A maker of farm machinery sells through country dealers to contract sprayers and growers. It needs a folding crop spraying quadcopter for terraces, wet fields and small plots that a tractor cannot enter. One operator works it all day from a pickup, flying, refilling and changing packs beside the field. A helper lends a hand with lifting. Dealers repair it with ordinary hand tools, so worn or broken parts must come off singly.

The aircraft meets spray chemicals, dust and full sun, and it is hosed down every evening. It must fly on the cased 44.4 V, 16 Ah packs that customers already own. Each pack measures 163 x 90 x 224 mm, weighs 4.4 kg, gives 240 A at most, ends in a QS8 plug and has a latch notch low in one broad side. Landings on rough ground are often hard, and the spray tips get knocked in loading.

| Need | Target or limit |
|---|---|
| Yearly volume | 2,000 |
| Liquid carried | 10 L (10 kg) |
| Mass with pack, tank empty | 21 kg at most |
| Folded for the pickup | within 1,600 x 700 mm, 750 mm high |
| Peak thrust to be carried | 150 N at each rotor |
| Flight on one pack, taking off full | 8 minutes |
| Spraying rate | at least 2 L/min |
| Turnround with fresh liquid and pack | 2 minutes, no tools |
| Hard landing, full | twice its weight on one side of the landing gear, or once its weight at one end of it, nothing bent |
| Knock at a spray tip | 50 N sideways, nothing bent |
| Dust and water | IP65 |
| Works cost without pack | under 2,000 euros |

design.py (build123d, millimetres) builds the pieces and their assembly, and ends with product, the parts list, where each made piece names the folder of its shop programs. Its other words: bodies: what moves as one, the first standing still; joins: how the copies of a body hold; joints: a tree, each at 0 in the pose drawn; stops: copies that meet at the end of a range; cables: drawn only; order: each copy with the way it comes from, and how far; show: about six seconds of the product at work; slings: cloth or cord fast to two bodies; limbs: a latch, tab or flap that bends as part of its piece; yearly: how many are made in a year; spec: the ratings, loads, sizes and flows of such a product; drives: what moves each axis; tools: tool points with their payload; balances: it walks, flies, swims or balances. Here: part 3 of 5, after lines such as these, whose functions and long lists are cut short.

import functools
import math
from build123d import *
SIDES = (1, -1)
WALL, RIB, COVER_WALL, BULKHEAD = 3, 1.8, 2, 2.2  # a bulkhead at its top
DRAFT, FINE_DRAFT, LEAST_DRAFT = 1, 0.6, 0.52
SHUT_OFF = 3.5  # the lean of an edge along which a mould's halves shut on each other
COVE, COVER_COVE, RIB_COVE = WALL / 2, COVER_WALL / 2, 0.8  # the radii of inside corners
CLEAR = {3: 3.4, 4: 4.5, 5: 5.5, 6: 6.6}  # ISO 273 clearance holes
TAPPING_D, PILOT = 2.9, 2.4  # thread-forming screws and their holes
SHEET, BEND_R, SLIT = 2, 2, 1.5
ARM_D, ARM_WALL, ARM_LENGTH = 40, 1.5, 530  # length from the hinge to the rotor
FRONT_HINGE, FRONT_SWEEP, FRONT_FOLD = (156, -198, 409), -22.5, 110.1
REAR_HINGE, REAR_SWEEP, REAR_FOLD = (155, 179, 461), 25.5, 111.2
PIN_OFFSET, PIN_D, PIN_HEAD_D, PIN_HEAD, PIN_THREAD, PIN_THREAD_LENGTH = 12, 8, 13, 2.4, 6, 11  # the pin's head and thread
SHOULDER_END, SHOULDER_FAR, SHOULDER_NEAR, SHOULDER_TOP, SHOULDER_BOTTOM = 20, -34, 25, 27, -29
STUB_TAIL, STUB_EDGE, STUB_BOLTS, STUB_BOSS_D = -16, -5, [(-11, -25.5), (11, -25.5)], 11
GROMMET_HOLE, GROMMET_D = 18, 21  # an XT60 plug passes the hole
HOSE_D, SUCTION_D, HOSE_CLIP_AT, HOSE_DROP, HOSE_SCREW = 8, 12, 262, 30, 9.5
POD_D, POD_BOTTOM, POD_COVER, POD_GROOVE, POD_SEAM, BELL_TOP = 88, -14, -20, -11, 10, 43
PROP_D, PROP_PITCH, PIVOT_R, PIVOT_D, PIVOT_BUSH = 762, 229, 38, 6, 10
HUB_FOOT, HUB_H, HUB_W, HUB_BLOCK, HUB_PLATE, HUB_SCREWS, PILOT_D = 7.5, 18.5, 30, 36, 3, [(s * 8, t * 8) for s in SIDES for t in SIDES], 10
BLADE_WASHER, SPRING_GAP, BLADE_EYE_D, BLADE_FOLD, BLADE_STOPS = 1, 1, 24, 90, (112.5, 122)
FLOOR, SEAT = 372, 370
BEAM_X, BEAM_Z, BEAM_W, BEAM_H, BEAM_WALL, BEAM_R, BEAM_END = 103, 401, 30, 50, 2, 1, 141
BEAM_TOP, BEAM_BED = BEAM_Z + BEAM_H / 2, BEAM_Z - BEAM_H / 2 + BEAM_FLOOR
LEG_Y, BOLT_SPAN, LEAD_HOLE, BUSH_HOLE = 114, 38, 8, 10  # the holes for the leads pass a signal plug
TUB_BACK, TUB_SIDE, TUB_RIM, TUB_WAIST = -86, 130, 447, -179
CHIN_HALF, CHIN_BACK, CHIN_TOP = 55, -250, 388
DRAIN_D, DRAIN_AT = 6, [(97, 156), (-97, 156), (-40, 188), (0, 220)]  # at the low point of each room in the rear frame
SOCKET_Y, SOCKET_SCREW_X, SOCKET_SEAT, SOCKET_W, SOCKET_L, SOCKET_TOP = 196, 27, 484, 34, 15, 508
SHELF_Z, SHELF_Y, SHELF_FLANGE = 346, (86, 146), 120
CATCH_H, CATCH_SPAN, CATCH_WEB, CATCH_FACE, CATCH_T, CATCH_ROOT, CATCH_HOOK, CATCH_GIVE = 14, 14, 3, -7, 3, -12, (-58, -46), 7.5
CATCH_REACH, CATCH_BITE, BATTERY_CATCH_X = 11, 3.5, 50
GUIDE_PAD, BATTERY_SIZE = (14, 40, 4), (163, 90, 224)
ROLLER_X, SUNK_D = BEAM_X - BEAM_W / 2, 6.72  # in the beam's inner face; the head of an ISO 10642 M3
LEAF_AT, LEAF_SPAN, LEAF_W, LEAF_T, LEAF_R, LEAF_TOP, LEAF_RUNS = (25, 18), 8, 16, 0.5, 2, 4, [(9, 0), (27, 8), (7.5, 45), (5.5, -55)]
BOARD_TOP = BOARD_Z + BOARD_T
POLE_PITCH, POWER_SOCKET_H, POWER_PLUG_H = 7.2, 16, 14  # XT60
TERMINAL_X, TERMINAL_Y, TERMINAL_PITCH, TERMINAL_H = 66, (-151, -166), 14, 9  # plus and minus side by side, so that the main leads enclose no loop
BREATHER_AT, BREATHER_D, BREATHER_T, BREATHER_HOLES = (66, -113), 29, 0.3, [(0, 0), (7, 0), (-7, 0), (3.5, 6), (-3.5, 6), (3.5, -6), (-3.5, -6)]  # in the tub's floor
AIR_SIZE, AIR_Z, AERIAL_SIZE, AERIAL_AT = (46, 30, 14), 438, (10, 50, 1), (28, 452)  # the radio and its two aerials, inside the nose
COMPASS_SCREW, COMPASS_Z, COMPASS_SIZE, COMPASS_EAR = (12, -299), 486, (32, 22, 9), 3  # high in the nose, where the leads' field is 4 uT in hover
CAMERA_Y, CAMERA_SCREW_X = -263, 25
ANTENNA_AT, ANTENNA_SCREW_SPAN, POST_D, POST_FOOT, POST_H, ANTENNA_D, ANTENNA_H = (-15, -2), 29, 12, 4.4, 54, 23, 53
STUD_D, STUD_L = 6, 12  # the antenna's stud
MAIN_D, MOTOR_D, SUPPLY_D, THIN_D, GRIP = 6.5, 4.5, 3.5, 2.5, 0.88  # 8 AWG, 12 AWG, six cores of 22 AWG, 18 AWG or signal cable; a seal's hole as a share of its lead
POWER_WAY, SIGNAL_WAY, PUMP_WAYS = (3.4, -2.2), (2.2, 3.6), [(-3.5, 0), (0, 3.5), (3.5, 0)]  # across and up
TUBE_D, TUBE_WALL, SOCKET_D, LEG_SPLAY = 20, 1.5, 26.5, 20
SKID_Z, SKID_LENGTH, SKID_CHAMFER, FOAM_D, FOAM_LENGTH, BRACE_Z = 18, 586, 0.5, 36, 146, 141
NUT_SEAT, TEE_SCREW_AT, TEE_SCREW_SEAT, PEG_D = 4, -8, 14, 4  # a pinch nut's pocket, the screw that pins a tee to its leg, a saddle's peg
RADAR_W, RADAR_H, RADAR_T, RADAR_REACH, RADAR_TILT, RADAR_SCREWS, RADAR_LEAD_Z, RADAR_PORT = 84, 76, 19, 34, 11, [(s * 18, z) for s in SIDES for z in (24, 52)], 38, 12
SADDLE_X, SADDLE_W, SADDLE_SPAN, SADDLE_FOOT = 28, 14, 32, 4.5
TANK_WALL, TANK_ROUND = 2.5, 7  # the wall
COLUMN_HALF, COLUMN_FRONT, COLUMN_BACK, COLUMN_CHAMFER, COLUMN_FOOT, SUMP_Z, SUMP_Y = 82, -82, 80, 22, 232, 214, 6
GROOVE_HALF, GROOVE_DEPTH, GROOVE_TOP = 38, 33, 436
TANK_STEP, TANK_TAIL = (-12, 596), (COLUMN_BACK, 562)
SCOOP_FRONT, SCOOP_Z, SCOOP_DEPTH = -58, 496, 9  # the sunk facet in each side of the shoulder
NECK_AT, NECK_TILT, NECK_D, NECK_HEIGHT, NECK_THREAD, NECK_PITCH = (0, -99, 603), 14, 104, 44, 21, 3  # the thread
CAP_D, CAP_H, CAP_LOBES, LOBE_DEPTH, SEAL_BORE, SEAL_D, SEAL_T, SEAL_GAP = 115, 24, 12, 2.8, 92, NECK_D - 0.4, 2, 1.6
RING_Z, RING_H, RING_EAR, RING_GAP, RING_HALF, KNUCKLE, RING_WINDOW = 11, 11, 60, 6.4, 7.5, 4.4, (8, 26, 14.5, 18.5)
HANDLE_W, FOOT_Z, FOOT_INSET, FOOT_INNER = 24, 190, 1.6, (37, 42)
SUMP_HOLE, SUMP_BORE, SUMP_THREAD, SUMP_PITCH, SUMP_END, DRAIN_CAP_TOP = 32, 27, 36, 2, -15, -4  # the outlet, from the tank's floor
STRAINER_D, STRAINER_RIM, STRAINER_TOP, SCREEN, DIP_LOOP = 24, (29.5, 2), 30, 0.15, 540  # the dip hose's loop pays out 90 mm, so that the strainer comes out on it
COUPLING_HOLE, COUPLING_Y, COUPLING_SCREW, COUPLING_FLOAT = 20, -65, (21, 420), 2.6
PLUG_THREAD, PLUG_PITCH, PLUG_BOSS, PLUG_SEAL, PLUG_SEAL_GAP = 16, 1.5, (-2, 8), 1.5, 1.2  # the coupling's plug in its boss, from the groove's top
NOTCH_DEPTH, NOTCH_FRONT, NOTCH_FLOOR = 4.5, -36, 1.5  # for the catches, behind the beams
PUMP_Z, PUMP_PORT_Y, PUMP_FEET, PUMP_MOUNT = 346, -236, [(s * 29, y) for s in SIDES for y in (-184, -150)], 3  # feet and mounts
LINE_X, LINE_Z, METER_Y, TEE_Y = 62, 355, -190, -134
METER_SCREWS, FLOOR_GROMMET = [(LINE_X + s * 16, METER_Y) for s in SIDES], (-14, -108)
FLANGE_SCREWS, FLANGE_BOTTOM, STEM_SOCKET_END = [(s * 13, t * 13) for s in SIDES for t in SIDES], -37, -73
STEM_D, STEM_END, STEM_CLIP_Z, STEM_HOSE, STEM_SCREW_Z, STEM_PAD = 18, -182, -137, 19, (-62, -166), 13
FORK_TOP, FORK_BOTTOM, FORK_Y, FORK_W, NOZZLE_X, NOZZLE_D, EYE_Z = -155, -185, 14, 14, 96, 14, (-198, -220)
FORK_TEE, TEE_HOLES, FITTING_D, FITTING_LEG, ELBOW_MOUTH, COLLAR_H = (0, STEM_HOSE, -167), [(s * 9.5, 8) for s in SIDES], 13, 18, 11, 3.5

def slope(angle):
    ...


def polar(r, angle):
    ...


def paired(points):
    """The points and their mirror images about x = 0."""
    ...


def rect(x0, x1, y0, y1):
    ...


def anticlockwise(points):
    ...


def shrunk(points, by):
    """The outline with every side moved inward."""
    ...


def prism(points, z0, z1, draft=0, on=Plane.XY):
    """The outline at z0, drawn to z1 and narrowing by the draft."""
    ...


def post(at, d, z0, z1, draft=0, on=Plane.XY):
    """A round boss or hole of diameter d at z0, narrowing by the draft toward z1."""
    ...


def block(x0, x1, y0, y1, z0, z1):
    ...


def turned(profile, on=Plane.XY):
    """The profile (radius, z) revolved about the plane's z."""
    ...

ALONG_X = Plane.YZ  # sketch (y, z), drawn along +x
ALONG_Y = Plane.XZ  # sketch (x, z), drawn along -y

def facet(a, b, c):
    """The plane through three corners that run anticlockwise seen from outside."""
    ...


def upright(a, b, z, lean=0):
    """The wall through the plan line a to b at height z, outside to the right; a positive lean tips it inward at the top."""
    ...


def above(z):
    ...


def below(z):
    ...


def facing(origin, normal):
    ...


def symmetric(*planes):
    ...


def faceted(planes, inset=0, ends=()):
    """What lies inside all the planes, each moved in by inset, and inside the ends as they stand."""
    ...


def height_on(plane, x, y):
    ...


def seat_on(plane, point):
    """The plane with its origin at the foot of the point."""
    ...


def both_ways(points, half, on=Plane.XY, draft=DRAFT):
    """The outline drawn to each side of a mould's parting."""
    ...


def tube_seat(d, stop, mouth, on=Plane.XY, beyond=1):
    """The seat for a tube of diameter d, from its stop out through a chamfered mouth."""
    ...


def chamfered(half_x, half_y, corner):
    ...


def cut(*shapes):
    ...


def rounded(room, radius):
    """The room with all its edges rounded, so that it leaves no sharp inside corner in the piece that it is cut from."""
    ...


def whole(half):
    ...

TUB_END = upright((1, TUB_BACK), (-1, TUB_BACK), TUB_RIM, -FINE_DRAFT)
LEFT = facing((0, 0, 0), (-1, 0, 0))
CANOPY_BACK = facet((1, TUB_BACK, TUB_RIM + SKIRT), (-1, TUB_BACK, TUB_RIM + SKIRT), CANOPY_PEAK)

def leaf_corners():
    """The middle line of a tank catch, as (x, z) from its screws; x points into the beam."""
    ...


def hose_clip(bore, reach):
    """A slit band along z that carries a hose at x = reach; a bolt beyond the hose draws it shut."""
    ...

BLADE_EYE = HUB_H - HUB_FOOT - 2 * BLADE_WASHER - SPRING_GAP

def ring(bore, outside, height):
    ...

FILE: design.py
def make_floor_bush():
    # Closes round the camera's or the flow meter's lead once its plug has passed the hole
    r, bore = LEAD_HOLE / 2 + 0.1, THIN_D * GRIP / 2
    with BuildPart() as bush:
        add(turned([(bore, -WALL), (r - 0.5, -WALL), (r, 0.5 - WALL), (r, 0), (r + 1.5, 0), (r + 1, 1.5), (bore, 1.5)]))
    return bush.part


def make_skid_sleeve():
    return ring(TUBE_D - 1, FOAM_D, FOAM_LENGTH)


BRACKET_FLOOR = -TUBE_D / 2 - SHEET
BRACKET_HALF, BRACKET_BACK, BRACKET_TOP = 37, 23, 62
SADDLE_SCREWS = [(s * SADDLE_X, t * SADDLE_SPAN / 2) for s in SIDES for t in SIDES]
CHEEK_OUTLINE = [(0, 20), (22, 20), (22, 26), (6, BRACKET_TOP), (0, BRACKET_TOP)]  # from the end of its bend
RADAR_FACE = Plane((0, -RADAR_REACH, 0), x_dir=(1, 0, 0), z_dir=(0, -1, slope(RADAR_TILT)))  # the upright's outer face


def make_radar_bracket():
    """About the brace's axis (x): a floor under the brace, a leaning upright toward -y that carries the radar, and two stiffening cheeks."""
    outer = BEND_R + SHEET
    on_face = lambda up, depth: tuple(RADAR_FACE.from_local_coords((0, up, -depth)))[1:]
    at_height = lambda z, depth: (on_face(0, depth)[0] + (z - on_face(0, depth)[1]) * slope(RADAR_TILT), z)
    knees = (at_height(BRACKET_FLOOR, 0), at_height(-TUBE_D / 2, SHEET))
    across = Plane(RADAR_FACE.from_local_coords((BRACKET_HALF, 0, -outer)), x_dir=-RADAR_FACE.z_dir, z_dir=(1, 0, 0))
    with BuildPart() as bracket:
        with BuildSketch(Plane.YZ) as section:
            Polygon(knees[0], (BRACKET_BACK, BRACKET_FLOOR), (BRACKET_BACK, -TUBE_D / 2), knees[1], on_face(BRACKET_TOP, SHEET), on_face(BRACKET_TOP, 0), align=None)
            for knee, radius in zip(knees, (outer, BEND_R)):
                fillet(section.vertices().sort_by_distance((*knee, 0))[0], radius)
        extrude(amount=BRACKET_HALF)
        bend = turned(rect(BEND_R, outer, CHEEK_OUTLINE[0][1], BRACKET_TOP), Plane(across.origin, x_dir=(1, 0, 0), z_dir=RADAR_FACE.y_dir))
        add([bend & prism(rect(-10, 0, 0, 100), 0, 10, on=across), prism(CHEEK_OUTLINE, BEND_R, outer, on=across)])
        mirror(about=Plane.YZ)
        cut(*[post(p, CLEAR[3], -20, 0) for p in SADDLE_SCREWS], *[post(p, CLEAR[3], 1, -3, on=RADAR_FACE) for p in RADAR_SCREWS], post((0, RADAR_LEAD_Z), RADAR_PORT, 1, -3, on=RADAR_FACE))
    return bracket.part


SADDLE_GAP = 0.5  # left under its feet, so that the screws squeeze the brace
SADDLE_ENDS = symmetric(upright((SADDLE_W / 2, 0), (SADDLE_W / 2, 1), 0, SHUT_OFF))


def make_saddle():
    """Over the brace (x); it is cored round its two screws, and a peg in its crown sets the radar's aim."""
    foot = -TUBE_D / 2 + SADDLE_GAP
    with BuildPart() as saddle:
        add(post((0, 0), SOCKET_D, -SADDLE_W, SADDLE_W, on=ALONG_X) & block(-20, 20, -20, 20, 0, 20))
        add([prism(rect(-SADDLE_W, SADDLE_W, -SOCKET_D / 2, SOCKET_D / 2), 0, foot, -DRAFT), prism(chamfered(SADDLE_W / 2 + 1, SADDLE_SPAN / 2 + 5, 3.5), foot + SADDLE_FOOT, foot, -DRAFT)])
        add(faceted(SADDLE_ENDS), mode=Mode.INTERSECT)
        cut(post((0, 0), TUBE_D, -20, 20, on=ALONG_X), prism(rect(-20, 20, -TUBE_D / 2, TUBE_D / 2), 0, -20, -DRAFT), *[post((0, s * SADDLE_SPAN / 2), CLEAR[3], -20, 0) for s in SIDES])
        cut(*[post((0, s * SADDLE_SPAN / 2), 6.2, foot + SADDLE_FOOT, 20, -DRAFT) for s in SIDES])
        add(turned([(0, TUBE_D / 2 + 1), (PEG_D / 2, TUBE_D / 2 + 1), (PEG_D / 2, TUBE_D / 2 - 2), (PEG_D / 2 - 0.5, TUBE_D / 2 - 2.5), (0, TUBE_D / 2 - 2.5)]))
    return saddle.part


def make_obstacle_radar():
    """On the bracket's upright, looking along z."""
    middle = RADAR_H / 2 - 9
    with BuildPart() as radar:
        with BuildSketch(Plane.XY.offset(8)) as shape:
            with Locations((0, middle)):
                Polygon(*chamfered(RADAR_W / 2 - 6, RADAR_H / 2 - 2, 10), align=None)
            fillet(shape.vertices(), 8)
        extrude(amount=RADAR_T - 8)
        fillet(radar.faces().sort_by(Axis.Z)[-1].edges(), 3)
        with BuildSketch(), Locations((0, middle)):
            RectangleRounded(RADAR_W, RADAR_H, 9)
        extrude(amount=8)
        # the case's screws lie in its corners, and ribs stiffen its sides
        with Locations((0, middle, 8)), GridLocations(RADAR_W - 14, RADAR_H - 11, 2, 2):
            cut(post((0, 0), 6.5, -2, RADAR_T))
            add(post((0, 0), 4.5, -2, -0.5))
        with Locations((0, middle, 8)), GridLocations(RADAR_W - 7, 13, 2, 4):
            add(block(-3, 3, -1, 1, 0, 5))
        add([block(-18, 18, middle, middle + RADAR_H / 2 + 4, 0, 8), post((0, 4), 7, -middle, -middle - RADAR_H / 2 - 8, on=ALONG_Y), post((0, RADAR_LEAD_Z), 9, 0, -4)])
        cut(*[post(p, 3, 0, 8) for p in RADAR_SCREWS], post((0, RADAR_LEAD_Z), 6, 0, -4))
    return radar.part


TERRAIN_TOP, TERRAIN_LEAD = BRACKET_FLOOR - 6, (0, 28, BRACKET_FLOOR - 15)


def make_terrain_radar():
    """In the bracket's frame; it looks down, and hangs on four tapped posts."""
    with BuildPart() as radar:
        with BuildSketch(Plane.XY.offset(TERRAIN_TOP)), Locations((0, -9)):
            RectangleRounded(90, 62, 7)
        extrude(amount=-27)
        chamfer(radar.faces().sort_by(Axis.Z)[0].edges(), 1.5)
        add([*[post(p, 8, TERRAIN_TOP, BRACKET_FLOOR) for p in SADDLE_SCREWS], post(TERRAIN_LEAD[::2], 9, -20, -TERRAIN_LEAD[1], on=ALONG_Y)])
        # the case's screws stand in notches in its long sides
        with Locations((0, -9, TERRAIN_TOP)), GridLocations(66, 58, 2, 2):
            cut(post((0, 0), 7, 0, -15))
            add(post((0, 0), 3.8, -15, -12.5))
        cut(*[post(p, 3, BRACKET_FLOOR, TERRAIN_TOP - 2) for p in SADDLE_SCREWS], post(TERRAIN_LEAD[::2], 6, 4 - TERRAIN_LEAD[1], -TERRAIN_LEAD[1], on=ALONG_Y))
    return radar.part


RADAR_PLUG_L = 9


def make_radar_plug():
    with BuildPart() as plug:
        add(turned([(0, -3.5), (2.6, -3.5), (3.02, -3), (3.02, 0), (4.5, 0), (4.5, 5), (2.5, RADAR_PLUG_L), (0, RADAR_PLUG_L)]))
    return plug.part


# ---------------------------------------------------------------- tank

NECK = Plane(NECK_AT, x_dir=(1, 0, 0), z_dir=(0, -polar(1, NECK_TILT)[1], polar(1, NECK_TILT)[0]))
TANK_SLOPE = facet((0, *TANK_STEP), (1, *TANK_STEP), (0, *TANK_TAIL))
FUNNEL = [*symmetric(facet((30, 1, SUMP_Z), (COLUMN_HALF, 0, COLUMN_FOOT), (30, 0, SUMP_Z))), facet((1, SUMP_Y - 30, SUMP_Z), (0, COLUMN_FRONT, COLUMN_FOOT), (0, SUMP_Y - 30, SUMP_Z)), facet((0, SUMP_Y + 30, SUMP_Z), (0, COLUMN_BACK, COLUMN_FOOT), (1, SUMP_Y + 30, SUMP_Z))]


def column_walls(z=0, lean=0):
    h, c = COLUMN_HALF, COLUMN_CHAMFER
    corners = [(-h + c, COLUMN_FRONT), (h - c, COLUMN_FRONT), (h, COLUMN_FRONT + c), (h, COLUMN_BACK - c), (h - c, COLUMN_BACK), (-h + c, COLUMN_BACK)]
    front, *sides, back = [upright(a, b, z, lean) for a, b in zip(corners, corners[1:])]
    return [front, back, *symmetric(*sides)]


def tank_core():
    r, depth = TANK_ROUND, COLUMN_FRONT + GROOVE_DEPTH
    column = faceted([*column_walls(), *FUNNEL, above(SUMP_Z), below(480)], r)
    sides = symmetric(facet((118, 0, BEAM_TOP), (118, 1, BEAM_TOP), (128, 0, 448)), facet((131, -78, 457), (124, 70, 457), (110, -78, 520)), facet((110, -78, 520), (106, 70, 520), (66, -78, 606)),
                      facet((130, -82, 457), (66, -100, 603), (76, -146, 558)), upright((124, 67), (88, COLUMN_BACK), 0))
    shoulder_ends = [CANOPY_BACK.offset(2).reverse(), column_walls()[1], above(BEAM_TOP), facing((0, 45, BEAM_TOP), (0, slope(24), -1)), NECK]
    top = faceted([*sides, *shoulder_ends], r).cut(faceted([TANK_SLOPE.reverse(), facing((0, *TANK_STEP), (0, -1, -0.6))], -r), faceted([column_walls()[0].reverse(), below(470)], -r) & faceted([CANOPY_BACK.offset(2)], -r))
    corners = [(GROOVE_HALF, COLUMN_FRONT), (GROOVE_HALF - 10, depth - 11), (12, depth), (-12, depth)]
    *walls, back = zip(corners, corners[1:])
    groove = faceted([*(plane for z, lean in ((0, 0), (GROOVE_TOP - 4, 45)) for plane in (*symmetric(*(upright(*wall, z, lean) for wall in walls)), upright(*back, z, lean))), below(GROOVE_TOP)], -r)
    flare = faceted([*column_walls(BEAM_TOP - 4, -45)[2:], *column_walls()[:2], *sides, above(BEAM_TOP - 20), below(480)], r)
    floor = facet((110 - SCOOP_DEPTH, -78, 520), (106 - SCOOP_DEPTH, 70, 520), (66 - SCOOP_DEPTH, -78, 606))
    scoop = faceted([floor.reverse(), facing((110, SCOOP_FRONT, 520), (-0.8, -1, -0.45)), facing((112, 0, SCOOP_Z), (-1, -0.05, -1.3))], -r)
    return column.fuse(top, flare).cut(groove, scoop, scoop.mirror(Plane.YZ)).clean().solid()


def catch_notch(grow=0):
    # In the column's left side. A catch's nose lies on its lower flank; its upper one rises with the mould's draw
    (_, ramp), (_, tail), bend = *LEAF_RUNS[2:], LEAF_R + LEAF_T / 2
    centre = leaf_corners()[-2] + Vector(polar(bend / polar(1, (ramp - tail) / 2)[0], -(ramp + tail) / 2))
    lower = facing((ROLLER_X + centre.X, 0, BEAM_Z + LEAF_AT[1] + centre.Y), (-1, 0, -1)).offset(LEAF_R + LEAF_T)
    x = COLUMN_HALF - NOTCH_DEPTH
    corner = (x, NOTCH_FRONT, height_on(lower, x, 0) + NOTCH_FLOOR)
    return faceted([facing(corner, (-1, 0, 0)), lower, facing(corner, (-1, -slope(NECK_TILT + FINE_DRAFT), 1)), facing(corner, (-1, -1, 0))], -grow, [facing((ROLLER_X, 0, 0), (1, 0, 0)), facing((0, COLUMN_BACK, 0), (0, 1, 0))])


@functools.cache
def tank_body(inset=0):
    foot = NECK_D / 2 - inset
    neck = turned([(0, -12), (foot + 4 + 0.6 * inset, -12), (foot + 4 + 0.6 * inset, -inset), (foot, 4 - 0.4 * inset), (foot, NECK_HEIGHT + inset), (0, NECK_HEIGHT + inset)], NECK)
    return tank_core().offset_3d([], TANK_ROUND - inset).fuse(neck).cut(catch_notch(inset), catch_notch(inset).mirror(Plane.YZ))


@functools.cache
def make_tank(drilled=True):
    """Along its neck, from the neck's foot."""
    holes = [post((0, SUMP_Y), SUMP_HOLE, SUMP_Z - 2, SUMP_Z + 6), post((0, COUPLING_Y), COUPLING_HOLE, GROOVE_TOP - 2, GROOVE_TOP + 6)]
    with BuildPart() as tank:
        add(NECK.to_local_coords(tank_body()))
        cut(*[NECK.to_local_coords(hollow) for hollow in [tank_body(TANK_WALL), *holes * drilled]])
    return tank.part


HANDLE_ARCH = [(-42, 580), (-41, 649), (-29, 661), (55, 653), (74, 626), (75, 540)]
HANDLE_EYE = [(-20.5 - 78 * slope(SHUT_OFF), 560), (-20.5, 638), (46, 632), (54, 619), (54 + 79 * slope(SHUT_OFF), 540)]


def handle_outline(corners, radius, half):
    """The outline with its upper corners rounded, drawn to each side."""
    with BuildPart() as form:
        with BuildSketch(ALONG_X) as outline:
            Polygon(*anticlockwise(corners), align=None)
            fillet(outline.vertices().sort_by(Axis.Y)[2:], radius)
        extrude(amount=half, both=True)
    return form.part


def handle_form(inset=0):
    w = HANDLE_W / 2
    sides = faceted(symmetric(upright((w, 0), (w, 1), 640, DRAFT)), inset)
    with BuildPart() as form:
        add(handle_outline(shrunk(HANDLE_ARCH, inset), 16 - inset, 20) & sides)
        fillet([e for e in form.edges() if abs(e.center().X) > 5 and e.center().Z > 570], 5 - inset)
    return form.part


def handle_eye(grow=0):
    return handle_outline(shrunk(HANDLE_EYE, -grow), 9 + grow, 60)


def make_tank_handle():
    # A channel, open below. It is moulded apart and welded on, since the blow mould opens across the front groove
    with BuildPart() as handle:
        add(handle_form())
        cut(handle_form(WALL), handle_eye())
        cut(faceted([TANK_SLOPE]), faceted([NECK, facing((0, *TANK_STEP), (0, 1, 0.6))]))
    return handle.part


def foot_outline(end):
    y, c = (COLUMN_BACK if end > 0 else COLUMN_FRONT), COLUMN_CHAMFER
    return [(FOOT_INNER[0] + 2, y), (COLUMN_HALF - c, y), (COLUMN_HALF, y - end * c), (COLUMN_HALF, y - end * FOOT_INNER[1]), (COLUMN_HALF - 20, y - end * FOOT_INNER[1]), (FOOT_INNER[0] + 2, y - end * 20)]


def tank_foot(end):
    """The shell under a left corner of the tank, at its front (-1) or rear (1); the right ones are mirror images."""
    corner = foot_outline(end)
    with BuildPart() as foot:
        add(prism(shrunk(corner, FOOT_INSET), COLUMN_FOOT + 2, FOOT_Z, DRAFT))
        cut(prism(shrunk(corner, FOOT_INSET + 2.5), COLUMN_FOOT + 2, FOOT_Z + 2.5, DRAFT), tank_body())
    return foot.part


def make_front_left_foot():
    return tank_foot(-1)


def make_rear_left_foot():
    return tank_foot(1)


def make_front_right_foot():
    with BuildPart() as foot:
        add(tank_foot(-1).mirror(Plane.YZ))
    return foot.part


def make_rear_right_foot():
    with BuildPart() as foot:
        add(tank_foot(1).mirror(Plane.YZ))
    return foot.part


CAP_UNDER = NECK_HEIGHT + SEAL_GAP
CAP_TOP = CAP_UNDER + 2.5
VENT_D, TETHER_T, TETHER_LOOP = 8, 2.5, (21, 6)  # the loop, before the knuckle and above the cap


def make_filler_cap():
    """In the neck's frame; 104 x 3 thread inside."""
    low, r = CAP_TOP - CAP_H, CAP_D / 2
    with BuildPart() as cap:
        add(post((0, 0), CAP_D, low, CAP_TOP, DRAFT))
        chamfer(cap.edges().group_by(Axis.Z)[-1], 1.5)
        with PolarLocations(r + 20 - LOBE_DEPTH, CAP_LOBES, start_angle=15):
            cut(post((0, 0), 40, low + 2, CAP_TOP + 1, -FINE_DRAFT))
        add(post((0, 0), 14, CAP_TOP, CAP_TOP + TETHER_T + 0.4))
        cut(post((0, 0), NECK_D, low, CAP_UNDER), post((0, 0), VENT_D, low, 80), turned(rect(40, 43, CAP_TOP - 0.8, CAP_TOP)))
    return cap.part


def make_cap_seal():
    return ring(SEAL_BORE, SEAL_D, SEAL_T)


def make_cap_vent():
    top = CAP_TOP + TETHER_T + 0.4
    with BuildPart() as vent:
        add(turned([(1.5, CAP_UNDER - 3), (VENT_D / 2 - 0.5, CAP_UNDER - 3), (VENT_D / 2 + 0.6, CAP_UNDER), (VENT_D / 2, CAP_UNDER), (VENT_D / 2, top), (11, top), (11, top + 1.5), (8, top + 3), (1.5, top + 3)]))
    return vent.part


RING_SCREW = (-RING_EAR, RING_Z + RING_H / 2)


def ring_window(side):
    return prism(rect(*RING_WINDOW), side * 40, side * 100, -DRAFT, ALONG_X)


def make_neck_ring():
    with BuildPart() as band:
        add([post((0, 0), NECK_D + 6, RING_Z, RING_Z + RING_H), block(-RING_HALF, RING_HALF, -RING_EAR - 5, -40, RING_Z, RING_Z + RING_H)])
        cut(post((0, 0), NECK_D, 0, 40), block(-RING_GAP / 2, RING_GAP / 2, -80, 0, 0, 40), post(RING_SCREW, CLEAR[3], -20, 20, on=ALONG_X), *[ring_window(s) for s in SIDES])
    return band.part


def make_cap_tether():
    """A soft strap from a knuckle on the neck ring to an eye under the cap's vent; its loop stays slack until the cap is off its thread."""
    y, z, top = *RING_SCREW, CAP_TOP + 0.2
    with BuildPart() as tether:
        with BuildSketch(Plane.YZ):
            with BuildLine():
                FilletPolyline((y - 1, z + 2), (y - TETHER_LOOP[0], z + 10), (y - TETHER_LOOP[0], top + TETHER_LOOP[1]), (y + 12, top + TETHER_LOOP[1]), (-24, top + TETHER_T / 2), (-9, top + TETHER_T / 2), radius=12)
            trace(line_width=TETHER_T)
        extrude(amount=6, both=True)
        cut(*[block(s * KNUCKLE / 2, s * 10, -90, 0, 0, RING_Z + RING_H + 1) for s in SIDES])
        add([post(RING_SCREW, 8.5, -KNUCKLE / 2, KNUCKLE / 2, on=ALONG_X), post((0, 0), 23, top, top + TETHER_T)])
        cut(post((0, 0), 14.6, 0, 80), post(RING_SCREW, CLEAR[3], -20, 20, on=ALONG_X))
    return tether.part


def barbed(root, tip):
    """The profile of a tail for the 12 mm hose, from its root to its tip."""
    along = lambda share: root + (tip - root) * share
    return [(5, root), (5, along(0.5)), (5.6, along(0.5)), (5, along(0.75)), (5.6, along(0.75)), (4.6, tip)]


def make_hose_clamp():
    with BuildPart() as clamp:
        add([post((0, 0), SUCTION_D + 1.2, 0, 5), block(0, SUCTION_D / 2 + 3, -2, 2, 0, 5)])
        cut(post((0, 0), SUCTION_D, 0, 5), block(0, SUCTION_D / 2 + 2.4, -1.4, 1.4, 0, 5))
    return clamp.part


def make_hose_ferrule():
    # It has no ear, and passes the thread of the plug's boss
    return ring(SUCTION_D, SUCTION_D + 1.2, 10)


def make_sump_fitting():
    # A threaded neck whose bore passes the strainer and its hose clamp
    r, bore, (rim, rim_t) = SUMP_THREAD / 2, SUMP_BORE / 2, STRAINER_RIM
    with BuildPart() as fitting:
        add(turned([(rim / 2 + 0.2, SUMP_END), (r - 0.5, SUMP_END), (r, SUMP_END + 0.5), (r, -3), (23, -3), (23, 0), (SUMP_HOLE / 2, 0), (SUMP_HOLE / 2, TANK_WALL), (bore, TANK_WALL),
                    (bore, SUMP_END + rim_t), (rim / 2 + 0.2, SUMP_END + rim_t)]))
    return fitting.part


def make_drain_cap():
    floor = SUMP_END - SEAL_GAP
    with BuildPart() as cap:
        add(post((0, 0), SUMP_THREAD + 6, floor - 2.4, DRAIN_CAP_TOP))
        chamfer(cap.edges().group_by(Axis.Z)[0], 1)
        cut(post((0, 0), SUMP_THREAD, floor, 0))
        with PolarLocations(SUMP_THREAD / 2 + 5, CAP_LOBES):
            cut(post((0, 0), 6, floor - 3, DRAIN_CAP_TOP - 2))
    return cap.part


def make_drain_seal():
    with BuildPart() as seal:
        Cylinder(SUMP_THREAD / 2 - 0.2, SEAL_T, align=(Align.CENTER, Align.CENTER, Align.MIN))
    return seal.part


def make_strainer():
    # The drain cap holds it by its rim. All that the dip hose draws passes its 0.15 mm screen, and a tube inside takes it from under the tank's floor.
    r, (rim, rim_t), top = STRAINER_D / 2, STRAINER_RIM, STRAINER_TOP
    foot = SUMP_END + rim_t
    with BuildPart() as strainer:
        add(turned([(0, SUMP_END), (rim / 2, SUMP_END), (rim / 2, foot), (r, foot), (r, top - 3), (7, top), *barbed(top, top + 12), (4, top + 12), (4, foot + 4), (5, foot + 4), (5, top - 4), (r - 1.5, top - 4), (r - 1.5, foot), (0, foot)]))
        with PolarLocations(0, 6):
            cut(turned(rect(r - 1, r + 1, foot + 2, top - 6)) & block(0, r + 1, -4.5, 4.5, foot, top))
            cut(*[block(r - 3, r, y - SCREEN / 2, y + SCREEN / 2, foot + 2.5, top - 6.5) for y in (-3, -1, 1, 3)])
    return strainer.part


def make_coupling_boss():
    low, high = PLUG_BOSS
    with BuildPart() as boss:
        add(turned([(PLUG_THREAD / 2, low), (COUPLING_HOLE / 2 + 1.5, low), (COUPLING_HOLE / 2 + 1.5, 0), (COUPLING_HOLE / 2, 0), (COUPLING_HOLE / 2, high), (PLUG_THREAD / 2, high)]))
    return boss.part


def make_coupling_plug():
    # The dip hose is crimped to its tail on the bench, and goes in and comes out with it
    collar, top = PLUG_BOSS[0] - PLUG_SEAL_GAP, PLUG_BOSS[1]
    with BuildPart() as plug:
        add(turned([(0, -30), (6.9, -30), (7.9, -28), (7.9, collar - 1.5), (11, collar - 1.5), (11, collar), (PLUG_THREAD / 2, collar), (PLUG_THREAD / 2, top - 0.5), (PLUG_THREAD / 2 - 0.5, top), *barbed(top, top + 12), (0, top + 12)]))
        add(prism([polar(17 / math.sqrt(3), a) for a in range(0, 360, 60)], collar - 6, collar - 1.5))
        cut(post((0, 0), 8, -30, top + 12))
    return plug.part


COUPLING_WALL = seat_on(TUB_END, (0, TUB_BACK, COUPLING_SCREW[1]))
COUPLING_SEAT = COUPLING_FLOAT + 3  # under the screws' heads


def make_coupling_socket():
    """Its funnel catches the tank's plug from 5 mm off. Its flange floats on two rubber washers, so that the guide pads take the tank's load."""
    x, z = COUPLING_SCREW
    with BuildPart() as socket:
        add([prism(chamfered(x + 6, 7, 3), COUPLING_FLOAT, COUPLING_SEAT, on=COUPLING_WALL), block(-8, 8, TUB_BACK + COUPLING_FLOAT + 1, COUPLING_Y - 12.6, z - 7, z + 7)])
        add(Pos(0, COUPLING_Y) * turned([(4, 374), *barbed(390, 374)[::-1], (13, 394), (14, 428), (12.5, 428), (8, 422), (8, 402), (4, 402)]))
        cut(*[post((s * x, 0), CLEAR[4], 0, COUPLING_SEAT + 1, on=COUPLING_WALL) for s in SIDES])
    return socket.part


# ---------------------------------------------------------------- pump, booms and nozzles

PUMP_FOOT = FLOOR - PUMP_MOUNT + 0.4  # the rubber mounts are squeezed by 0.4
PUMP_AXIS = Plane((0, 0, PUMP_Z), x_dir=(1, 0, 0), z_dir=(0, 1, 0))
PORT_PLUGS = paired([(24, PUMP_PORT_Y - 8, LINE_Z)])
RELIEF_AT, BLEED_AT = (0, PUMP_PORT_Y - 1.5, PUMP_Z - 17), (27, PUMP_PORT_Y, LINE_Z - 9)  # under the valve head


def make_pump_body():
    with BuildPart() as pump:
        add([prism(chamfered(25, 20, 5), -232, -200, on=PUMP_AXIS), post((0, 0), 42, -200, -135, on=PUMP_AXIS), block(-32, 32, -244, -228, LINE_Z - 9, LINE_Z + 9), prism(chamfered(22, 17, 5), -243, -232, on=PUMP_AXIS)])
        fillet(pump.faces().sort_by(Axis.Y)[-1].edges(), 4)
        add([*[post((s * 24, t * 13), 8, -229, -203, on=PUMP_AXIS) for s in SIDES for t in SIDES], block(-35, 35, -190, -144, PUMP_FOOT - 3, PUMP_FOOT), block(-8, 8, -190, -144, PUMP_Z + 18, PUMP_FOOT)])
        cut(post((0, 0), 25, -196, -143, on=PUMP_AXIS), post((0, 0), 26, -222, -204, on=PUMP_AXIS), post((0, 0), 6.1, -205, -130, on=PUMP_AXIS), post((PUMP_PORT_Y, LINE_Z), 10, -40, 40, on=ALONG_X))
        cut(*[post(p, CLEAR[4], PUMP_FOOT - 4, FLOOR) for p in PUMP_FEET], post(RELIEF_AT[:2], 8, RELIEF_AT[2], RELIEF_AT[2] + 16), post(BLEED_AT[:2], 4, BLEED_AT[2], BLEED_AT[2] + 3))
        cut(*[post((x, z), 6, -y, -y - 2.6, on=ALONG_Y) for x, y, z in PORT_PLUGS])
    return pump.part


def make_relief_valve():
    with BuildPart() as valve:
        add([post((0, 0), 8, 0, 16), prism([polar(5.5, a) for a in range(0, 360, 60)], -3, 0)])
    return valve.part


def make_bleed_screw():
    with BuildPart() as knob:
        add([post((0, 0), 4, 0, 2.5), prism([polar(4, a) for a in range(0, 360, 30)], -5, 0)])
    return knob.part


def make_pump_rotor():
    # Shaft, magnet and the eccentric that works the diaphragm
    with BuildPart() as rotor:
        add([post((0, 0), 6, -218, -136, on=PUMP_AXIS), post((0, 0), 24, -195.8, -150, on=PUMP_AXIS), post((0, 2), 18, -218, -208, on=PUMP_AXIS)])
    return rotor.part


def make_pump_mount():
    return ring(CLEAR[4], 11, PUMP_MOUNT)


def make_port_plug():
    with BuildPart() as plug:
        Cylinder(5, 3, align=(Align.CENTER, Align.CENTER, Align.MIN))
        chamfer(plug.edges().group_by(Axis.Z)[-1], 1)
        add(post((0, 0), 6, 0, -2))
    return plug.part


def pump_elbow(hose):
    """Its stem points along -x into the pump's port, and its mouth along +y."""
    stem = LINE_X - 32
    with BuildPart() as elbow:
        add([Solid.make_sphere(8.4), post((0, 0), 15, 0, -stem, on=ALONG_X), post((0, 0), 10.04, 0, -stem - 8, on=ALONG_X), post((0, 0), 16, 0, -ELBOW_MOUTH, on=ALONG_Y), *[post((0, 0), 17, -k, -k - 3, on=ALONG_X) for k in (12, 19, 26)]])
        cut(post((0, 0), 6.5, 2, -50, on=ALONG_X), post((0, 0), hose, 0, -20, on=ALONG_Y))
    return elbow.part


def make_outlet_elbow():
    return pump_elbow(HOSE_D)


def make_inlet_elbow():
    return pump_elbow(SUCTION_D)


def make_release_collar():
    return ring(HOSE_D + 0.2, FITTING_D + 2, COLLAR_H)


def make_inlet_collar():
    return ring(SUCTION_D + 0.2, 17, COLLAR_H)


def make_flow_meter():
    """About its line (y)."""
    with BuildPart() as meter:
        add([post((0, 0), 14, -19, 19, on=ALONG_Y), post((0, 0), 24, -8, FLOOR - LINE_Z), prism(chamfered(21, 6, 3), FLOOR - LINE_Z - 3, FLOOR - LINE_Z)])
        cut(post((0, 0), HOSE_D, -30, 30, on=ALONG_Y), *[post((x - LINE_X, 0), CLEAR[3], 0, 30) for x, _ in METER_SCREWS])
    return meter.part


def push_tee(stem=0):
    """An 8 mm push-in tee: the run along x, the branch up z, or a plug-in stem in its place."""
    with BuildPart() as tee:
        add([post((0, 0), FITTING_D, -FITTING_LEG, FITTING_LEG, on=ALONG_X), post((0, 0), FITTING_D - 0.4, 0, FITTING_LEG)])
        if stem:
            add(post((0, 0), HOSE_D + 0.04, 0, stem))
        else:
            add([post(p, 6.5, -FITTING_D / 2, FITTING_D / 2, on=ALONG_Y) for p in TEE_HOLES])
            cut(*[post(p, 3.2, -10, 10, on=ALONG_Y) for p in TEE_HOLES])
        cut(post((0, 0), HOSE_D, -30, 30, on=ALONG_X), post((0, 0), 5.5 if stem else HOSE_D - 0.1, 0, 60))
    return tee.part


def make_line_tee():
    return push_tee(TEE_Y - METER_Y - 9)


def make_fork_tee():
    return push_tee()


FLANGE_SEAT = POD_COVER - 4  # under the flange screws' heads


def screw_rib(screw, z0, z1):
    """A flat along a socket's -y side, for the head or nut of the bolt that pins the stem."""
    return prism(rect(-4, 4, -STEM_PAD - abs(screw - z0) * slope(FINE_DRAFT), -STEM_D / 2), z0, z1, FINE_DRAFT)


def make_boom_flange():
    """In the pod's frame: a cross of four screw wells under the motor, and the socket for the stem."""
    with BuildPart() as flange:
        add([post((0, 0), STEM_D + 7, POD_COVER, STEM_SOCKET_END, 0.8), post((0, 0), 36, POD_COVER, POD_COVER - 3, DRAFT), *[post(p, 10, POD_COVER, FLANGE_BOTTOM, DRAFT) for p in FLANGE_SCREWS]])
        add([prism([polar(r, a + t) for r, t in ((11, -12), (16, -8), (16, 8), (11, 12))], POD_COVER, FLANGE_BOTTOM, DRAFT) for a in range(45, 360, 90)])
        add([Rot(0, 0, turn) * screw_rib(STEM_SCREW_Z[0], POD_COVER, STEM_SCREW_Z[0] - 5) for turn in (0, 180)])
        cut(tube_seat(STEM_D, FLANGE_BOTTOM, STEM_SOCKET_END), post((0, 0), 14.4, POD_COVER, FLANGE_BOTTOM, DRAFT), post((0, STEM_SCREW_Z[0]), CLEAR[3], -20, 20, on=ALONG_Y))
        cut(*[post(p, CLEAR[3], 0, -30) for p in FLANGE_SCREWS], *[post(p, 6.2, FLANGE_SEAT, -40, -DRAFT) for p in FLANGE_SCREWS])
    return flange.part


def make_boom_stem():
    with BuildPart() as stem:
        add(turned(rect(STEM_D / 2 - TUBE_WALL, STEM_D / 2, STEM_END, FLANGE_BOTTOM)))
        cut(*[post((0, z), CLEAR[3], -20, 20, on=way) for z, way in zip(STEM_SCREW_Z, (ALONG_Y, ALONG_X))])
    return stem.part


def make_stem_clip():
    return hose_clip(STEM_D, STEM_HOSE)


FORK_FACE = FORK_TEE[1] - FITTING_D / 2

NOZZLE_PINCH = (NOZZLE_X - 14.5, -204)  # a bolt across the arm draws the slit eye shut
FORK_ARM_TOP, FORK_LEAN = FORK_TEE[2] - FITTING_D / 2 - 1.5, 0.7
NOZZLE_SEAT = FORK_W / 2 + (FORK_ARM_TOP - NOZZLE_PINCH[1]) * slope(FORK_LEAN)


def fork_arm(inset=0):
    """The left arm and half of the bridge between the two."""
    top = FORK_ARM_TOP
    sides = [upright((0, FORK_Y + s * FORK_W / 2), (-s, FORK_Y + s * FORK_W / 2), top, FORK_LEAN) for s in SIDES]
    return faceted([*sides, below(top), facet((22, 0, top), (NOZZLE_X - 8, 0, EYE_Z[0] - 1), (22, 1, top))], inset, [LEFT, facing((NOZZLE_X - 7.5, 0, 0), (1, 0, 0)), above(-240)])


FORK_UNDER = [(-1, FORK_BOTTOM), (17, FORK_BOTTOM), (19, -195), (27, -195), (30, -191), (NOZZLE_X - 12.1, -211), (NOZZLE_X - 11.5, EYE_Z[1]), (130, EYE_Z[1]), (130, -260), (-1, -260)]


def fork_hollow(inset=2.5):
    return fork_arm(inset) & prism(rect(-9, NOZZLE_X - 15.5 - inset, -40, 60), -215, -150, SHUT_OFF)


def tee_pilots(end):
    return [post((x, FORK_TEE[2] + z), PILOT, -5, -end, on=ALONG_Y) for x, z in TEE_HOLES]


def make_nozzle_fork(drilled=True):
    """In the pod's frame: a socket on the stem, two channel arms with ribs below, and a slit eye for each nozzle."""
    tee_seat = FORK_FACE + (FORK_TEE[2] - FORK_BOTTOM) * slope(FINE_DRAFT)
    with BuildPart() as fork:
        add(fork_arm())
        rooms = whole(fork_hollow().cut(*[prism(rect(x - 0.7, x + 0.7, 0, 30), -215, -150, -FINE_DRAFT) for x in (23, 36, 49, 62)]))
        cut(*[rounded(room, RIB_COVE) for room in rooms.solids() if room.center().X > -1], prism(FORK_UNDER, -40, 40, on=ALONG_Y))
        add(post((NOZZLE_X, FORK_Y), NOZZLE_D + 7, EYE_Z[1], EYE_Z[0], DRAFT))
        cut(tube_seat(NOZZLE_D, FORK_TOP, EYE_Z[1], Plane((NOZZLE_X, FORK_Y))), prism(rect(NOZZLE_X - 28, NOZZLE_X, FORK_Y - SLIT / 2, FORK_Y + SLIT / 2), EYE_Z[1], FORK_TOP, -FINE_DRAFT), *[post(NOZZLE_PINCH, CLEAR[3], 0, -30, on=ALONG_Y)] * drilled)
        mirror(about=Plane.YZ)
        add([post((0, 0), STEM_D + 7, FORK_BOTTOM, FORK_TOP, DRAFT), prism(rect(-13.5, 13.5, 2.5, tee_seat), FORK_BOTTOM, FORK_TOP, FINE_DRAFT), *(Rot(0, 0, s * 90) * screw_rib(STEM_SCREW_Z[1], FORK_BOTTOM, FORK_TOP) for s in SIDES)])
        cut(tube_seat(STEM_D, STEM_END, FORK_TOP), *tee_pilots(FORK_FACE + 1), *[post((s * 9.7, 8.3), 4.2, FORK_BOTTOM, FORK_TOP - 8, FINE_DRAFT) for s in SIDES])
        if drilled:
            cut(post((0, STEM_SCREW_Z[1]), CLEAR[3], -20, 20, on=ALONG_X))
    return fork.part


NOZZLE_VALVE_Z, NOZZLE_END = -246, -264


def make_nozzle_body():
    """About its own axis, at the pod's heights; the anti-drip valve's cap points along +x."""
    valve = Plane((0, 0, NOZZLE_VALVE_Z), x_dir=(0, 1, 0), z_dir=(1, 0, 0))
    with BuildPart() as body:
        add(turned([(0, EYE_Z[0]), (NOZZLE_D / 2, EYE_Z[0]), (NOZZLE_D / 2, EYE_Z[1]), (9, EYE_Z[1]), (9, -231), (11.5, -231), (11.5, -234), (9.5, -235), (9.5, NOZZLE_END - 10), (0, NOZZLE_END - 10)]))
        add(turned([(0, 0), (8.5, 0), (8.5, 13), (14.5, 13), (16, 15), (16, 26), (12.5, 32), (6, 43), (0, 43)], valve))
        add([valve.location * Rot(0, 0, k * 60) * both_ways([(4, 14), (18, 16), (18, 27), (7.5, 44), (4, 44)], 1, ALONG_Y, 0) for k in range(6)])
        cut(post((0, 0), HOSE_D, EYE_Z[0], -216), post((0, 0), 4, -200, -300))
    return body.part


def make_nozzle_collar():
    return ring(HOSE_D + 0.2, NOZZLE_D - 0.4, COLLAR_H)


def make_nozzle_cap():
    """The quick cap with its fan tip."""
    z = NOZZLE_END
    with BuildPart() as cap:
        add(turned([(9.5, z), (14, z), (14, z - 11), (12, z - 14), (12, z - 20), (8, z - 21), (7, z - 28), (0.6, z - 28), (2, z - 10), (9.5, z - 10)]))
        with PolarLocations(0, 4):
            add(prism([(11, z - 1), (16, z - 1), (16, z - 9), (13, z - 19), (11, z - 19)], -1.5, 1.5, on=ALONG_Y))
        cut(block(-10, 10, -0.7, 0.7, z - 25, z - 30))
    return cap.part


# ---------------------------------------------------------------- battery and electronics, all bought

BATTERY_TOP = SHELF_Z + SHEET + BATTERY_SIZE[2]


def make_battery():
    """On the shelf, with its cap, charge gauge and button, corner seams, lead outlet and carrying strap."""
    w, l, h = BATTERY_SIZE
    with BuildPart() as pack:
        with BuildSketch():
            RectangleRounded(w, l, 8)
        extrude(amount=h)
        chamfer(pack.edges().group_by(Axis.Z)[-1], 2)
        for z in (14, h - 34):
            with BuildSketch(Plane.XY.offset(z)):
                Rectangle(w + 2, l + 2)
                RectangleRounded(w - 2, l - 2, 7, mode=Mode.SUBTRACT)
            extrude(amount=1.5, mode=Mode.SUBTRACT)
        with BuildSketch(Plane.XZ):
            with BuildLine():
                FilletPolyline((-70, h - 2), (-60, h + 46), (60, h + 46), (70, h - 2), radius=14)
            trace(line_width=2.5)
        extrude(amount=11, both=True)
        add([*[post((x, h + 46), 7, -11, 11, on=ALONG_Y) for x in range(-40, 41, 10)], block(56, 76, 14, 38, h - 3, h + 4)])
        cut(block(30, 52, l / 2 - 3, l / 2, h - 7, h), block(44, 58, l / 2 - 1, l / 2, h - 32, h - 11), *[block(s * 69, s * 70, t * (l / 2 - 1), t * l / 2, 0, h) for s in SIDES for t in SIDES])
        add(post((51, h - 16), 7, 1 - l / 2, -l / 2, on=ALONG_Y))
        notch = FLOOR - CATCH_H - 0.5 - SHELF_Z - SHEET
        cut(prism([(l / 2, notch), (l / 2, notch + 11), (l / 2 - CATCH_BITE - 0.5, notch + 5), (l / 2 - CATCH_BITE - 0.5, notch)], -12, 12, on=ALONG_X))  # for the catch
    return pack.part


def make_power_socket():
    """QS8 anti-spark socket on its plate."""
    with BuildPart() as socket:
        with BuildSketch(Plane.XY.offset(SOCKET_SEAT)):
            RectangleRounded(2 * SOCKET_SCREW_X + 10, SOCKET_L + 5, 4)
            with GridLocations(2 * SOCKET_SCREW_X, 0, 2, 1):
                Circle(CLEAR[3] / 2, mode=Mode.SUBTRACT)
        extrude(amount=3)
        with BuildSketch(Plane.XY.offset(SOCKET_SEAT - 8)):
            RectangleRounded(SOCKET_W, SOCKET_L, 4)
        extrude(amount=SOCKET_TOP - SOCKET_SEAT + 8)
        cut(prism(chamfered(SOCKET_W / 2 - 2, SOCKET_L / 2 - 2, 2), SOCKET_TOP, SOCKET_TOP - 10))
    return socket.part


def make_battery_plug():
    with BuildPart() as plug:
        with BuildSketch(Plane.XY.offset(SOCKET_TOP)):
            RectangleRounded(SOCKET_W, SOCKET_L, 4)
        extrude(amount=27, taper=8)
        add(prism(chamfered(SOCKET_W / 2 - 2.1, SOCKET_L / 2 - 2.1, 2), SOCKET_TOP, SOCKET_TOP - 9.5))
    return plug.part


XT60 = [(-7.75, -1.55), (-5, -4.05), (7.75, -4.05), (7.75, 4.05), (-5, 4.05), (-7.75, 1.55)]  # keyed by its two cut corners, which mark minus


def make_board_socket():
    with BuildPart() as socket:
        add(prism(XT60, 0, POWER_SOCKET_H))
        cut(prism(shrunk(XT60, 1), POWER_SOCKET_H - 7.5, POWER_SOCKET_H))
    return socket.part


def make_power_plug():
    with BuildPart() as plug:
        add([prism(XT60, POWER_SOCKET_H, POWER_SOCKET_H + POWER_PLUG_H), prism(shrunk(XT60, 0.98), POWER_SOCKET_H - 7, POWER_SOCKET_H)])
    return plug.part


def make_power_terminal():
    with BuildPart() as terminal:
        add(block(-6, 6, -6, 6, 0, TERMINAL_H))
        cut(post((0, 0), 5, 1, TERMINAL_H))
    return terminal.part


LUG_REACH, LUG_H, SENSOR_Z, SENSOR_H = 16.5, 14, 5.5, 8


def make_ring_lug():
    """An upright lug with two holes, which cannot turn."""
    with BuildPart() as lug:
        with BuildSketch():
            SlotCenterToCenter(TERMINAL_PITCH, 11)
            Polygon(*rect(0, LUG_REACH, -3.5, 3.5), align=None)
            with GridLocations(TERMINAL_PITCH, 0, 2, 1):
                Circle(2.65, mode=Mode.SUBTRACT)
        extrude(amount=1.5)
        add(post((LUG_REACH, 0), 8, 0, LUG_H))
    return lug.part


def make_current_sensor():
    return ring(8, 18, SENSOR_H)


CONTROLLER_SIZE, PORT_PITCH = (56, 48, 24), 7.5
CONTROLLER_PORTS = [(s * CONTROLLER_SIZE[0] / 2, (k - 2.5) * PORT_PITCH, 6) for s in SIDES for k in range(6)]
SUPPLY_PORT, SUPPLY_PORTS = (14, 5), [(s * 9, CONTROLLER_SIZE[1] / 2, 6) for s in SIDES]


def make_flight_controller():
    """Carrier with twelve keyed signal ports and two power inputs, and the damped sensor block on top."""
    w, l, h = CONTROLLER_SIZE
    with BuildPart() as unit:
        add([prism(chamfered(w / 2, l / 2, 1.5), 0, h / 2), prism(chamfered(w / 2 - 8, l / 2 - 4, 5), h / 2, h, 4)])
        cut(*[block(x - 5, x + 5, y - 3, y + 3, z - 2, z + 2) for x, y, z in CONTROLLER_PORTS])
        with Locations(*SUPPLY_PORTS):
            Box(SUPPLY_PORT[0], 12, SUPPLY_PORT[1], mode=Mode.SUBTRACT)
    return unit.part


def make_supply_plug():
    # Its latch lies on top
    w, h = SUPPLY_PORT
    with BuildPart() as plug:
        Box(w + 0.04, 12, h + 0.04)
        add(block(-2, 2, 0.5, 5, h / 2, h / 2 + 1.5))
    return plug.part


def make_signal_plug():
    with BuildPart() as plug:
        add(block(-5, 4, -3.02, 3.02, -2.02, 2.02))
    return plug.part


def module(w, l, h, fins=0):
    with BuildPart() as unit:
        add(prism(chamfered(w / 2, l / 2, 2), 0, h))
        for k in range(fins):
            y = (k - (fins - 1) / 2) * 4
            cut(block(-w, w, y - 1, y + 1, h - 3, h))
    return unit.part


def make_regulator():
    return module(30, 44, 14, 9)


def make_receiver():
    return module(28, 40, 12)


def make_compass():
    """From the line of its two screws, which pass its ears."""
    w, l, h = COMPASS_SIZE
    with BuildPart() as compass:
        add([prism(rect(-w / 2, w / 2, -4, l - 4), 0, COMPASS_EAR), prism(rect(-8, 8, -4, l - 4), COMPASS_EAR, h, 4)])
        cut(*[post((s * COMPASS_SCREW[0], 0), CLEAR[3], 0, h) for s in SIDES])
    return compass.part


def make_air_unit():
    """Its port for the camera looks along -y."""
    with BuildPart() as unit:
        add(module(*AIR_SIZE, 7))
        cut(block(-3, 3, -AIR_SIZE[1] / 2, 5 - AIR_SIZE[1] / 2, 4, 8))
    return unit.part


def make_aerial():
    with BuildPart() as aerial:
        with BuildSketch():
            RectangleRounded(*AERIAL_SIZE[:2], 2)
        extrude(amount=AERIAL_SIZE[2])
    return aerial.part


def make_rtk_antenna():
    with BuildPart() as antenna:
        add(turned([(0, -STUD_L), (STUD_D / 2, -STUD_L), (STUD_D / 2, 0), (14, 0), (15, 1), (15, 8), (13, 11), (ANTENNA_D / 2, 13), (ANTENNA_D / 2, ANTENNA_H - 1.5), (ANTENNA_D / 2 - 1.5, ANTENNA_H), (0, ANTENNA_H)]))
        with PolarLocations(17, 10):
            cut(post((0, 0), 6, 0, 11))
    return antenna.part


CAMERA_FACE = Plane((0, -290, 371), x_dir=(1, 0, 0), z_dir=(0, -1, 0))
LAMP_X = 33


def make_camera():
    with BuildPart() as camera:
        with BuildSketch(CAMERA_FACE):
            SlotOverall(98, 30)
        extrude(amount=-36)
        fillet(camera.faces().sort_by(Axis.Y)[0].edges(), 4)
        add(block(-LAMP_X, LAMP_X, CAMERA_FACE.origin.Y + 5, CAMERA_Y + 7, 380, CHIN_TOP))
        cut(*[post((x, 0), 16, 0, -4, on=CAMERA_FACE) for x in (-LAMP_X, 0, LAMP_X)], *[post((s * CAMERA_SCREW_X, CAMERA_Y), 3, CHIN_TOP, CHIN_TOP - 8) for s in SIDES])
    return camera.part


def make_lens():
    with BuildPart() as lens:
        Cylinder(8, 4.5, align=(Align.CENTER, Align.CENTER, Align.MIN))
        fillet(lens.edges().group_by(Axis.Z)[-1], 1.4)
    return lens.part


def grommet(ways):
    """For a 3 mm wall from z = 0 down. It is pierced for each lead (x, y, d), which it seals and grips."""
    hole, rim = GROMMET_HOLE / 2, GROMMET_D / 2
    with BuildPart() as seal:
        add(turned([(0, 1.5), (rim - 1, 1.5), (rim, 0), (hole, 0), (hole, -WALL), (rim - 0.5, -WALL), (rim - 1.5, -WALL - 1.5), (0, -WALL - 1.5)]))
        cut(*[post((x, y), d * GRIP, 2, -WALL - 2) for x, y, d in ways])
    return seal.part


def make_bay_vent():
    # Keeps the bay at the outside air's pressure, for the barometer and for the seals when the hose cools it; water stays out
    with BuildPart() as vent:
        Cylinder(BREATHER_D / 2, BREATHER_T, align=(Align.CENTER, Align.CENTER, Align.MIN))
    return vent.part


def make_drain_valve():
    # For a 3 mm floor below z = 0. Its slit bill lets water and air out, and shuts against a jet
    r = DRAIN_D / 2
    with BuildPart() as valve:
        add(turned([(0, 4), (r - 0.5, 4), (r, 1.2), (r + 2, 1.2), (r + 2, 0), (r, 0), (r, -WALL), (r + 0.8, -WALL), (r - 0.3, -WALL - 1), (0, -WALL - 1)]))
        cut(post((0, 0), DRAIN_D - 2.4, -WALL - 1, 2), block(-1.6, 1.6, -0.05, 0.05, 0, 4))
    return valve.part


def make_front_grommet():
    return grommet(paired([(*POWER_WAY, MOTOR_D), (*SIGNAL_WAY, THIN_D)]))


def make_rear_grommet():
    return grommet([*paired([(*POWER_WAY, MOTOR_D)]), (0, SIGNAL_WAY[1], THIN_D)])


def make_floor_grommet():
    return grommet([(*p, THIN_D) for p in PUMP_WAYS])


# ---------------------------------------------------------------- standard parts


def screw(d, length, head_d, head, crown=0.3, key=0, point=0.12):
    with BuildPart() as part:
        add(turned([(0, -length), (d / 2 - point * d, -length), (d / 2, -length + (0.12 if point < 0.2 else 0.8) * d), (d / 2, 0), (head_d / 2, 0), (head_d / 2, head - min(crown, head * 0.8)), (head_d / 2 - crown, head), (0, head)]))
        if key:
            cut(prism([polar(key / math.sqrt(3), a) for a in range(0, 360, 60)], head * 0.45, head))
        else:
            cut(block(-1.4, 1.4, -0.35, 0.35, head / 2, head), block(-0.35, 0.35, -1.4, 1.4, head / 2, head))
    return part.part


def cap_screw(d, length):  # ISO 4762
    return screw(d, length, *{3: (5.5, 3, 0.25, 2.5), 4: (7, 4, 0.35, 3), 5: (8.5, 5, 0.4, 4)}[d])


def button_screw(d, length):  # ISO 7380
    return screw(d, length, *{3: (5.7, 1.65, 1.2, 2), 4: (7.6, 2.2, 1.7, 2.5), 5: (9.5, 2.75, 2.1, 3), 6: (10.5, 3.3, 2.5, 4)}[d])


def sunk_screw(length):  # ISO 10642 M3
    with BuildPart() as part:
        add(turned([(0, -length), (1.2, -length), (1.5, 0.3 - length), (1.5, 1.5 - SUNK_D / 2), (SUNK_D / 2, 0), (0, 0)]))
        cut(prism([polar(2 / math.sqrt(3), a) for a in range(0, 360, 60)], -1.3, 0))
    return part.part


def tapping_screw(length):
    return screw(TAPPING_D, length, 5.5, 2.4, 0.9, point=0.4)


def lock_nut(d):  # ISO 10511
    flats, hexagon, height = {3: (5.5, 2.4, 4), 4: (7, 3.2, 5), 5: (8, 4.7, 6.2), 6: (10, 5.2, 7)}[d]
    with BuildPart() as nut:
        with BuildSketch():
            RegularPolygon(flats / 2, 6, major_radius=False)
        extrude(amount=hexagon)
        add(post((0, 0), flats * 0.94, hexagon, height, 14))
        Hole(d / 2)
    return nut.part


def insert(d, length):
    with BuildPart() as part:
        add(turned(rect(d / 2, d / 2 + 0.5, -length, 0)))
    return part.part


def dowel(d, length):  # ISO 2338
    r, c = d / 2, d / 10
    with BuildPart() as pin:
        add(turned([(0, 0), (r - c, 0), (r, c), (r, length - c), (r - c, length), (0, length)]))
    return pin.part


# ---------------------------------------------------------------- where the copies stand

X, Y, Z = Vector(1, 0, 0), Vector(0, 1, 0), Vector(0, 0, 1)


def seat(at, out=Z):
    """A screw, nut or collar that bears at a point and stands out along a direction."""
    return Plane(at, z_dir=out).location


def each(frames, *places):
    return [frame * place for frame in frames for place in places]


def level(wall):
    """A wall's frame with x level and y up."""
    return Plane(wall.origin, x_dir=Z.cross(wall.z_dir), z_dir=wall.z_dir)


def on_wall(wall, near):
    """What is stuck on a wall, at the foot of a point."""
    return level(seat_on(wall, near)).location


def keyed(socket):
    """A socket on the board, with its minus end toward the middle."""
    return Pos(*socket, BOARD_TOP) * OUTBOARD[socket[0] < 0]


def hinge_frame(hinge, sweep, side):
    return Pos(side * hinge[0], *hinge[1:]) * Rot(0, 0, sweep if side > 0 else 180 - sweep)


HALF_TURN, HOME = Rot(0, 0, 180), Location()
ARM_NAMES = ["front left", "front right", "rear left", "rear right"]
ARMS = [hinge_frame(hinge, sweep, side) for hinge, sweep in ((FRONT_HINGE, FRONT_SWEEP), (REAR_HINGE, REAR_SWEEP)) for side in SIDES]
FOLD_SIDES, SPINS = (1, -1, -1, 1), (-1, 1, 1, -1)  # 1: anticlockwise seen from above
HINGES = [arm * Rot(90 - 90 * side, 0, 0) for arm, side in zip(ARMS, FOLD_SIDES)]
PINS = [arm * Pos(0, side * PIN_OFFSET) for arm, side in zip(ARMS, FOLD_SIDES)]
BOLTS = [arm * Pos(u, side * v) for arm, side in zip(ARMS, FOLD_SIDES) for u, v in STUB_BOLTS]
PODS = each(ARMS, Pos(ARM_LENGTH, 0))
BOOMS = PODS[:2]
HUBS = each(PODS, Pos(0, 0, BELL_TOP) * Rot(0, 0, 90))
PIVOTS = each(HUBS, Pos(PIVOT_R, 0), Pos(-PIVOT_R, 0) * HALF_TURN)
BLADES = each(PIVOTS, Pos(0, 0, HUB_FOOT + BLADE_WASHER + BLADE_EYE / 2))
NOZZLES = each(BOOMS, Pos(NOZZLE_X, FORK_Y), Pos(-NOZZLE_X, FORK_Y) * HALF_TURN)
HOSE_CLIPS = each(ARMS[:2], Pos(HOSE_CLIP_AT, 0) * Rot(0, 90, 0))
STEM_CLIPS = each(BOOMS, Pos(0, 0, STEM_CLIP_Z) * Rot(0, 0, 90))
HOSE_BOLTS = [*each(HOSE_CLIPS, Pos(HOSE_DROP + HOSE_SCREW, 0)), *each(STEM_CLIPS, Pos(STEM_HOSE + HOSE_SCREW, 0))]
STEM_BOLTS = each(BOOMS, Pos(0, 0, STEM_SCREW_Z[0]), Pos(0, 0, STEM_SCREW_Z[1]) * Rot(0, 0, 90))
NOZZLE_BOLTS = each(BOOMS, *[Pos(x, FORK_Y, z) for x, z in paired([NOZZLE_PINCH])])
FORK_TEES = each(BOOMS, Pos(FORK_TEE))
POSTS = [arm * Pos(ANTENNA_AT[0], side * ANTENNA_AT[1], SHOULDER_TOP + SHEET) for arm, side in zip(ARMS[:2], FOLD_SIDES)]
OUTBOARD = [Rot(0, 0, 90 - 90 * side) for side in SIDES]
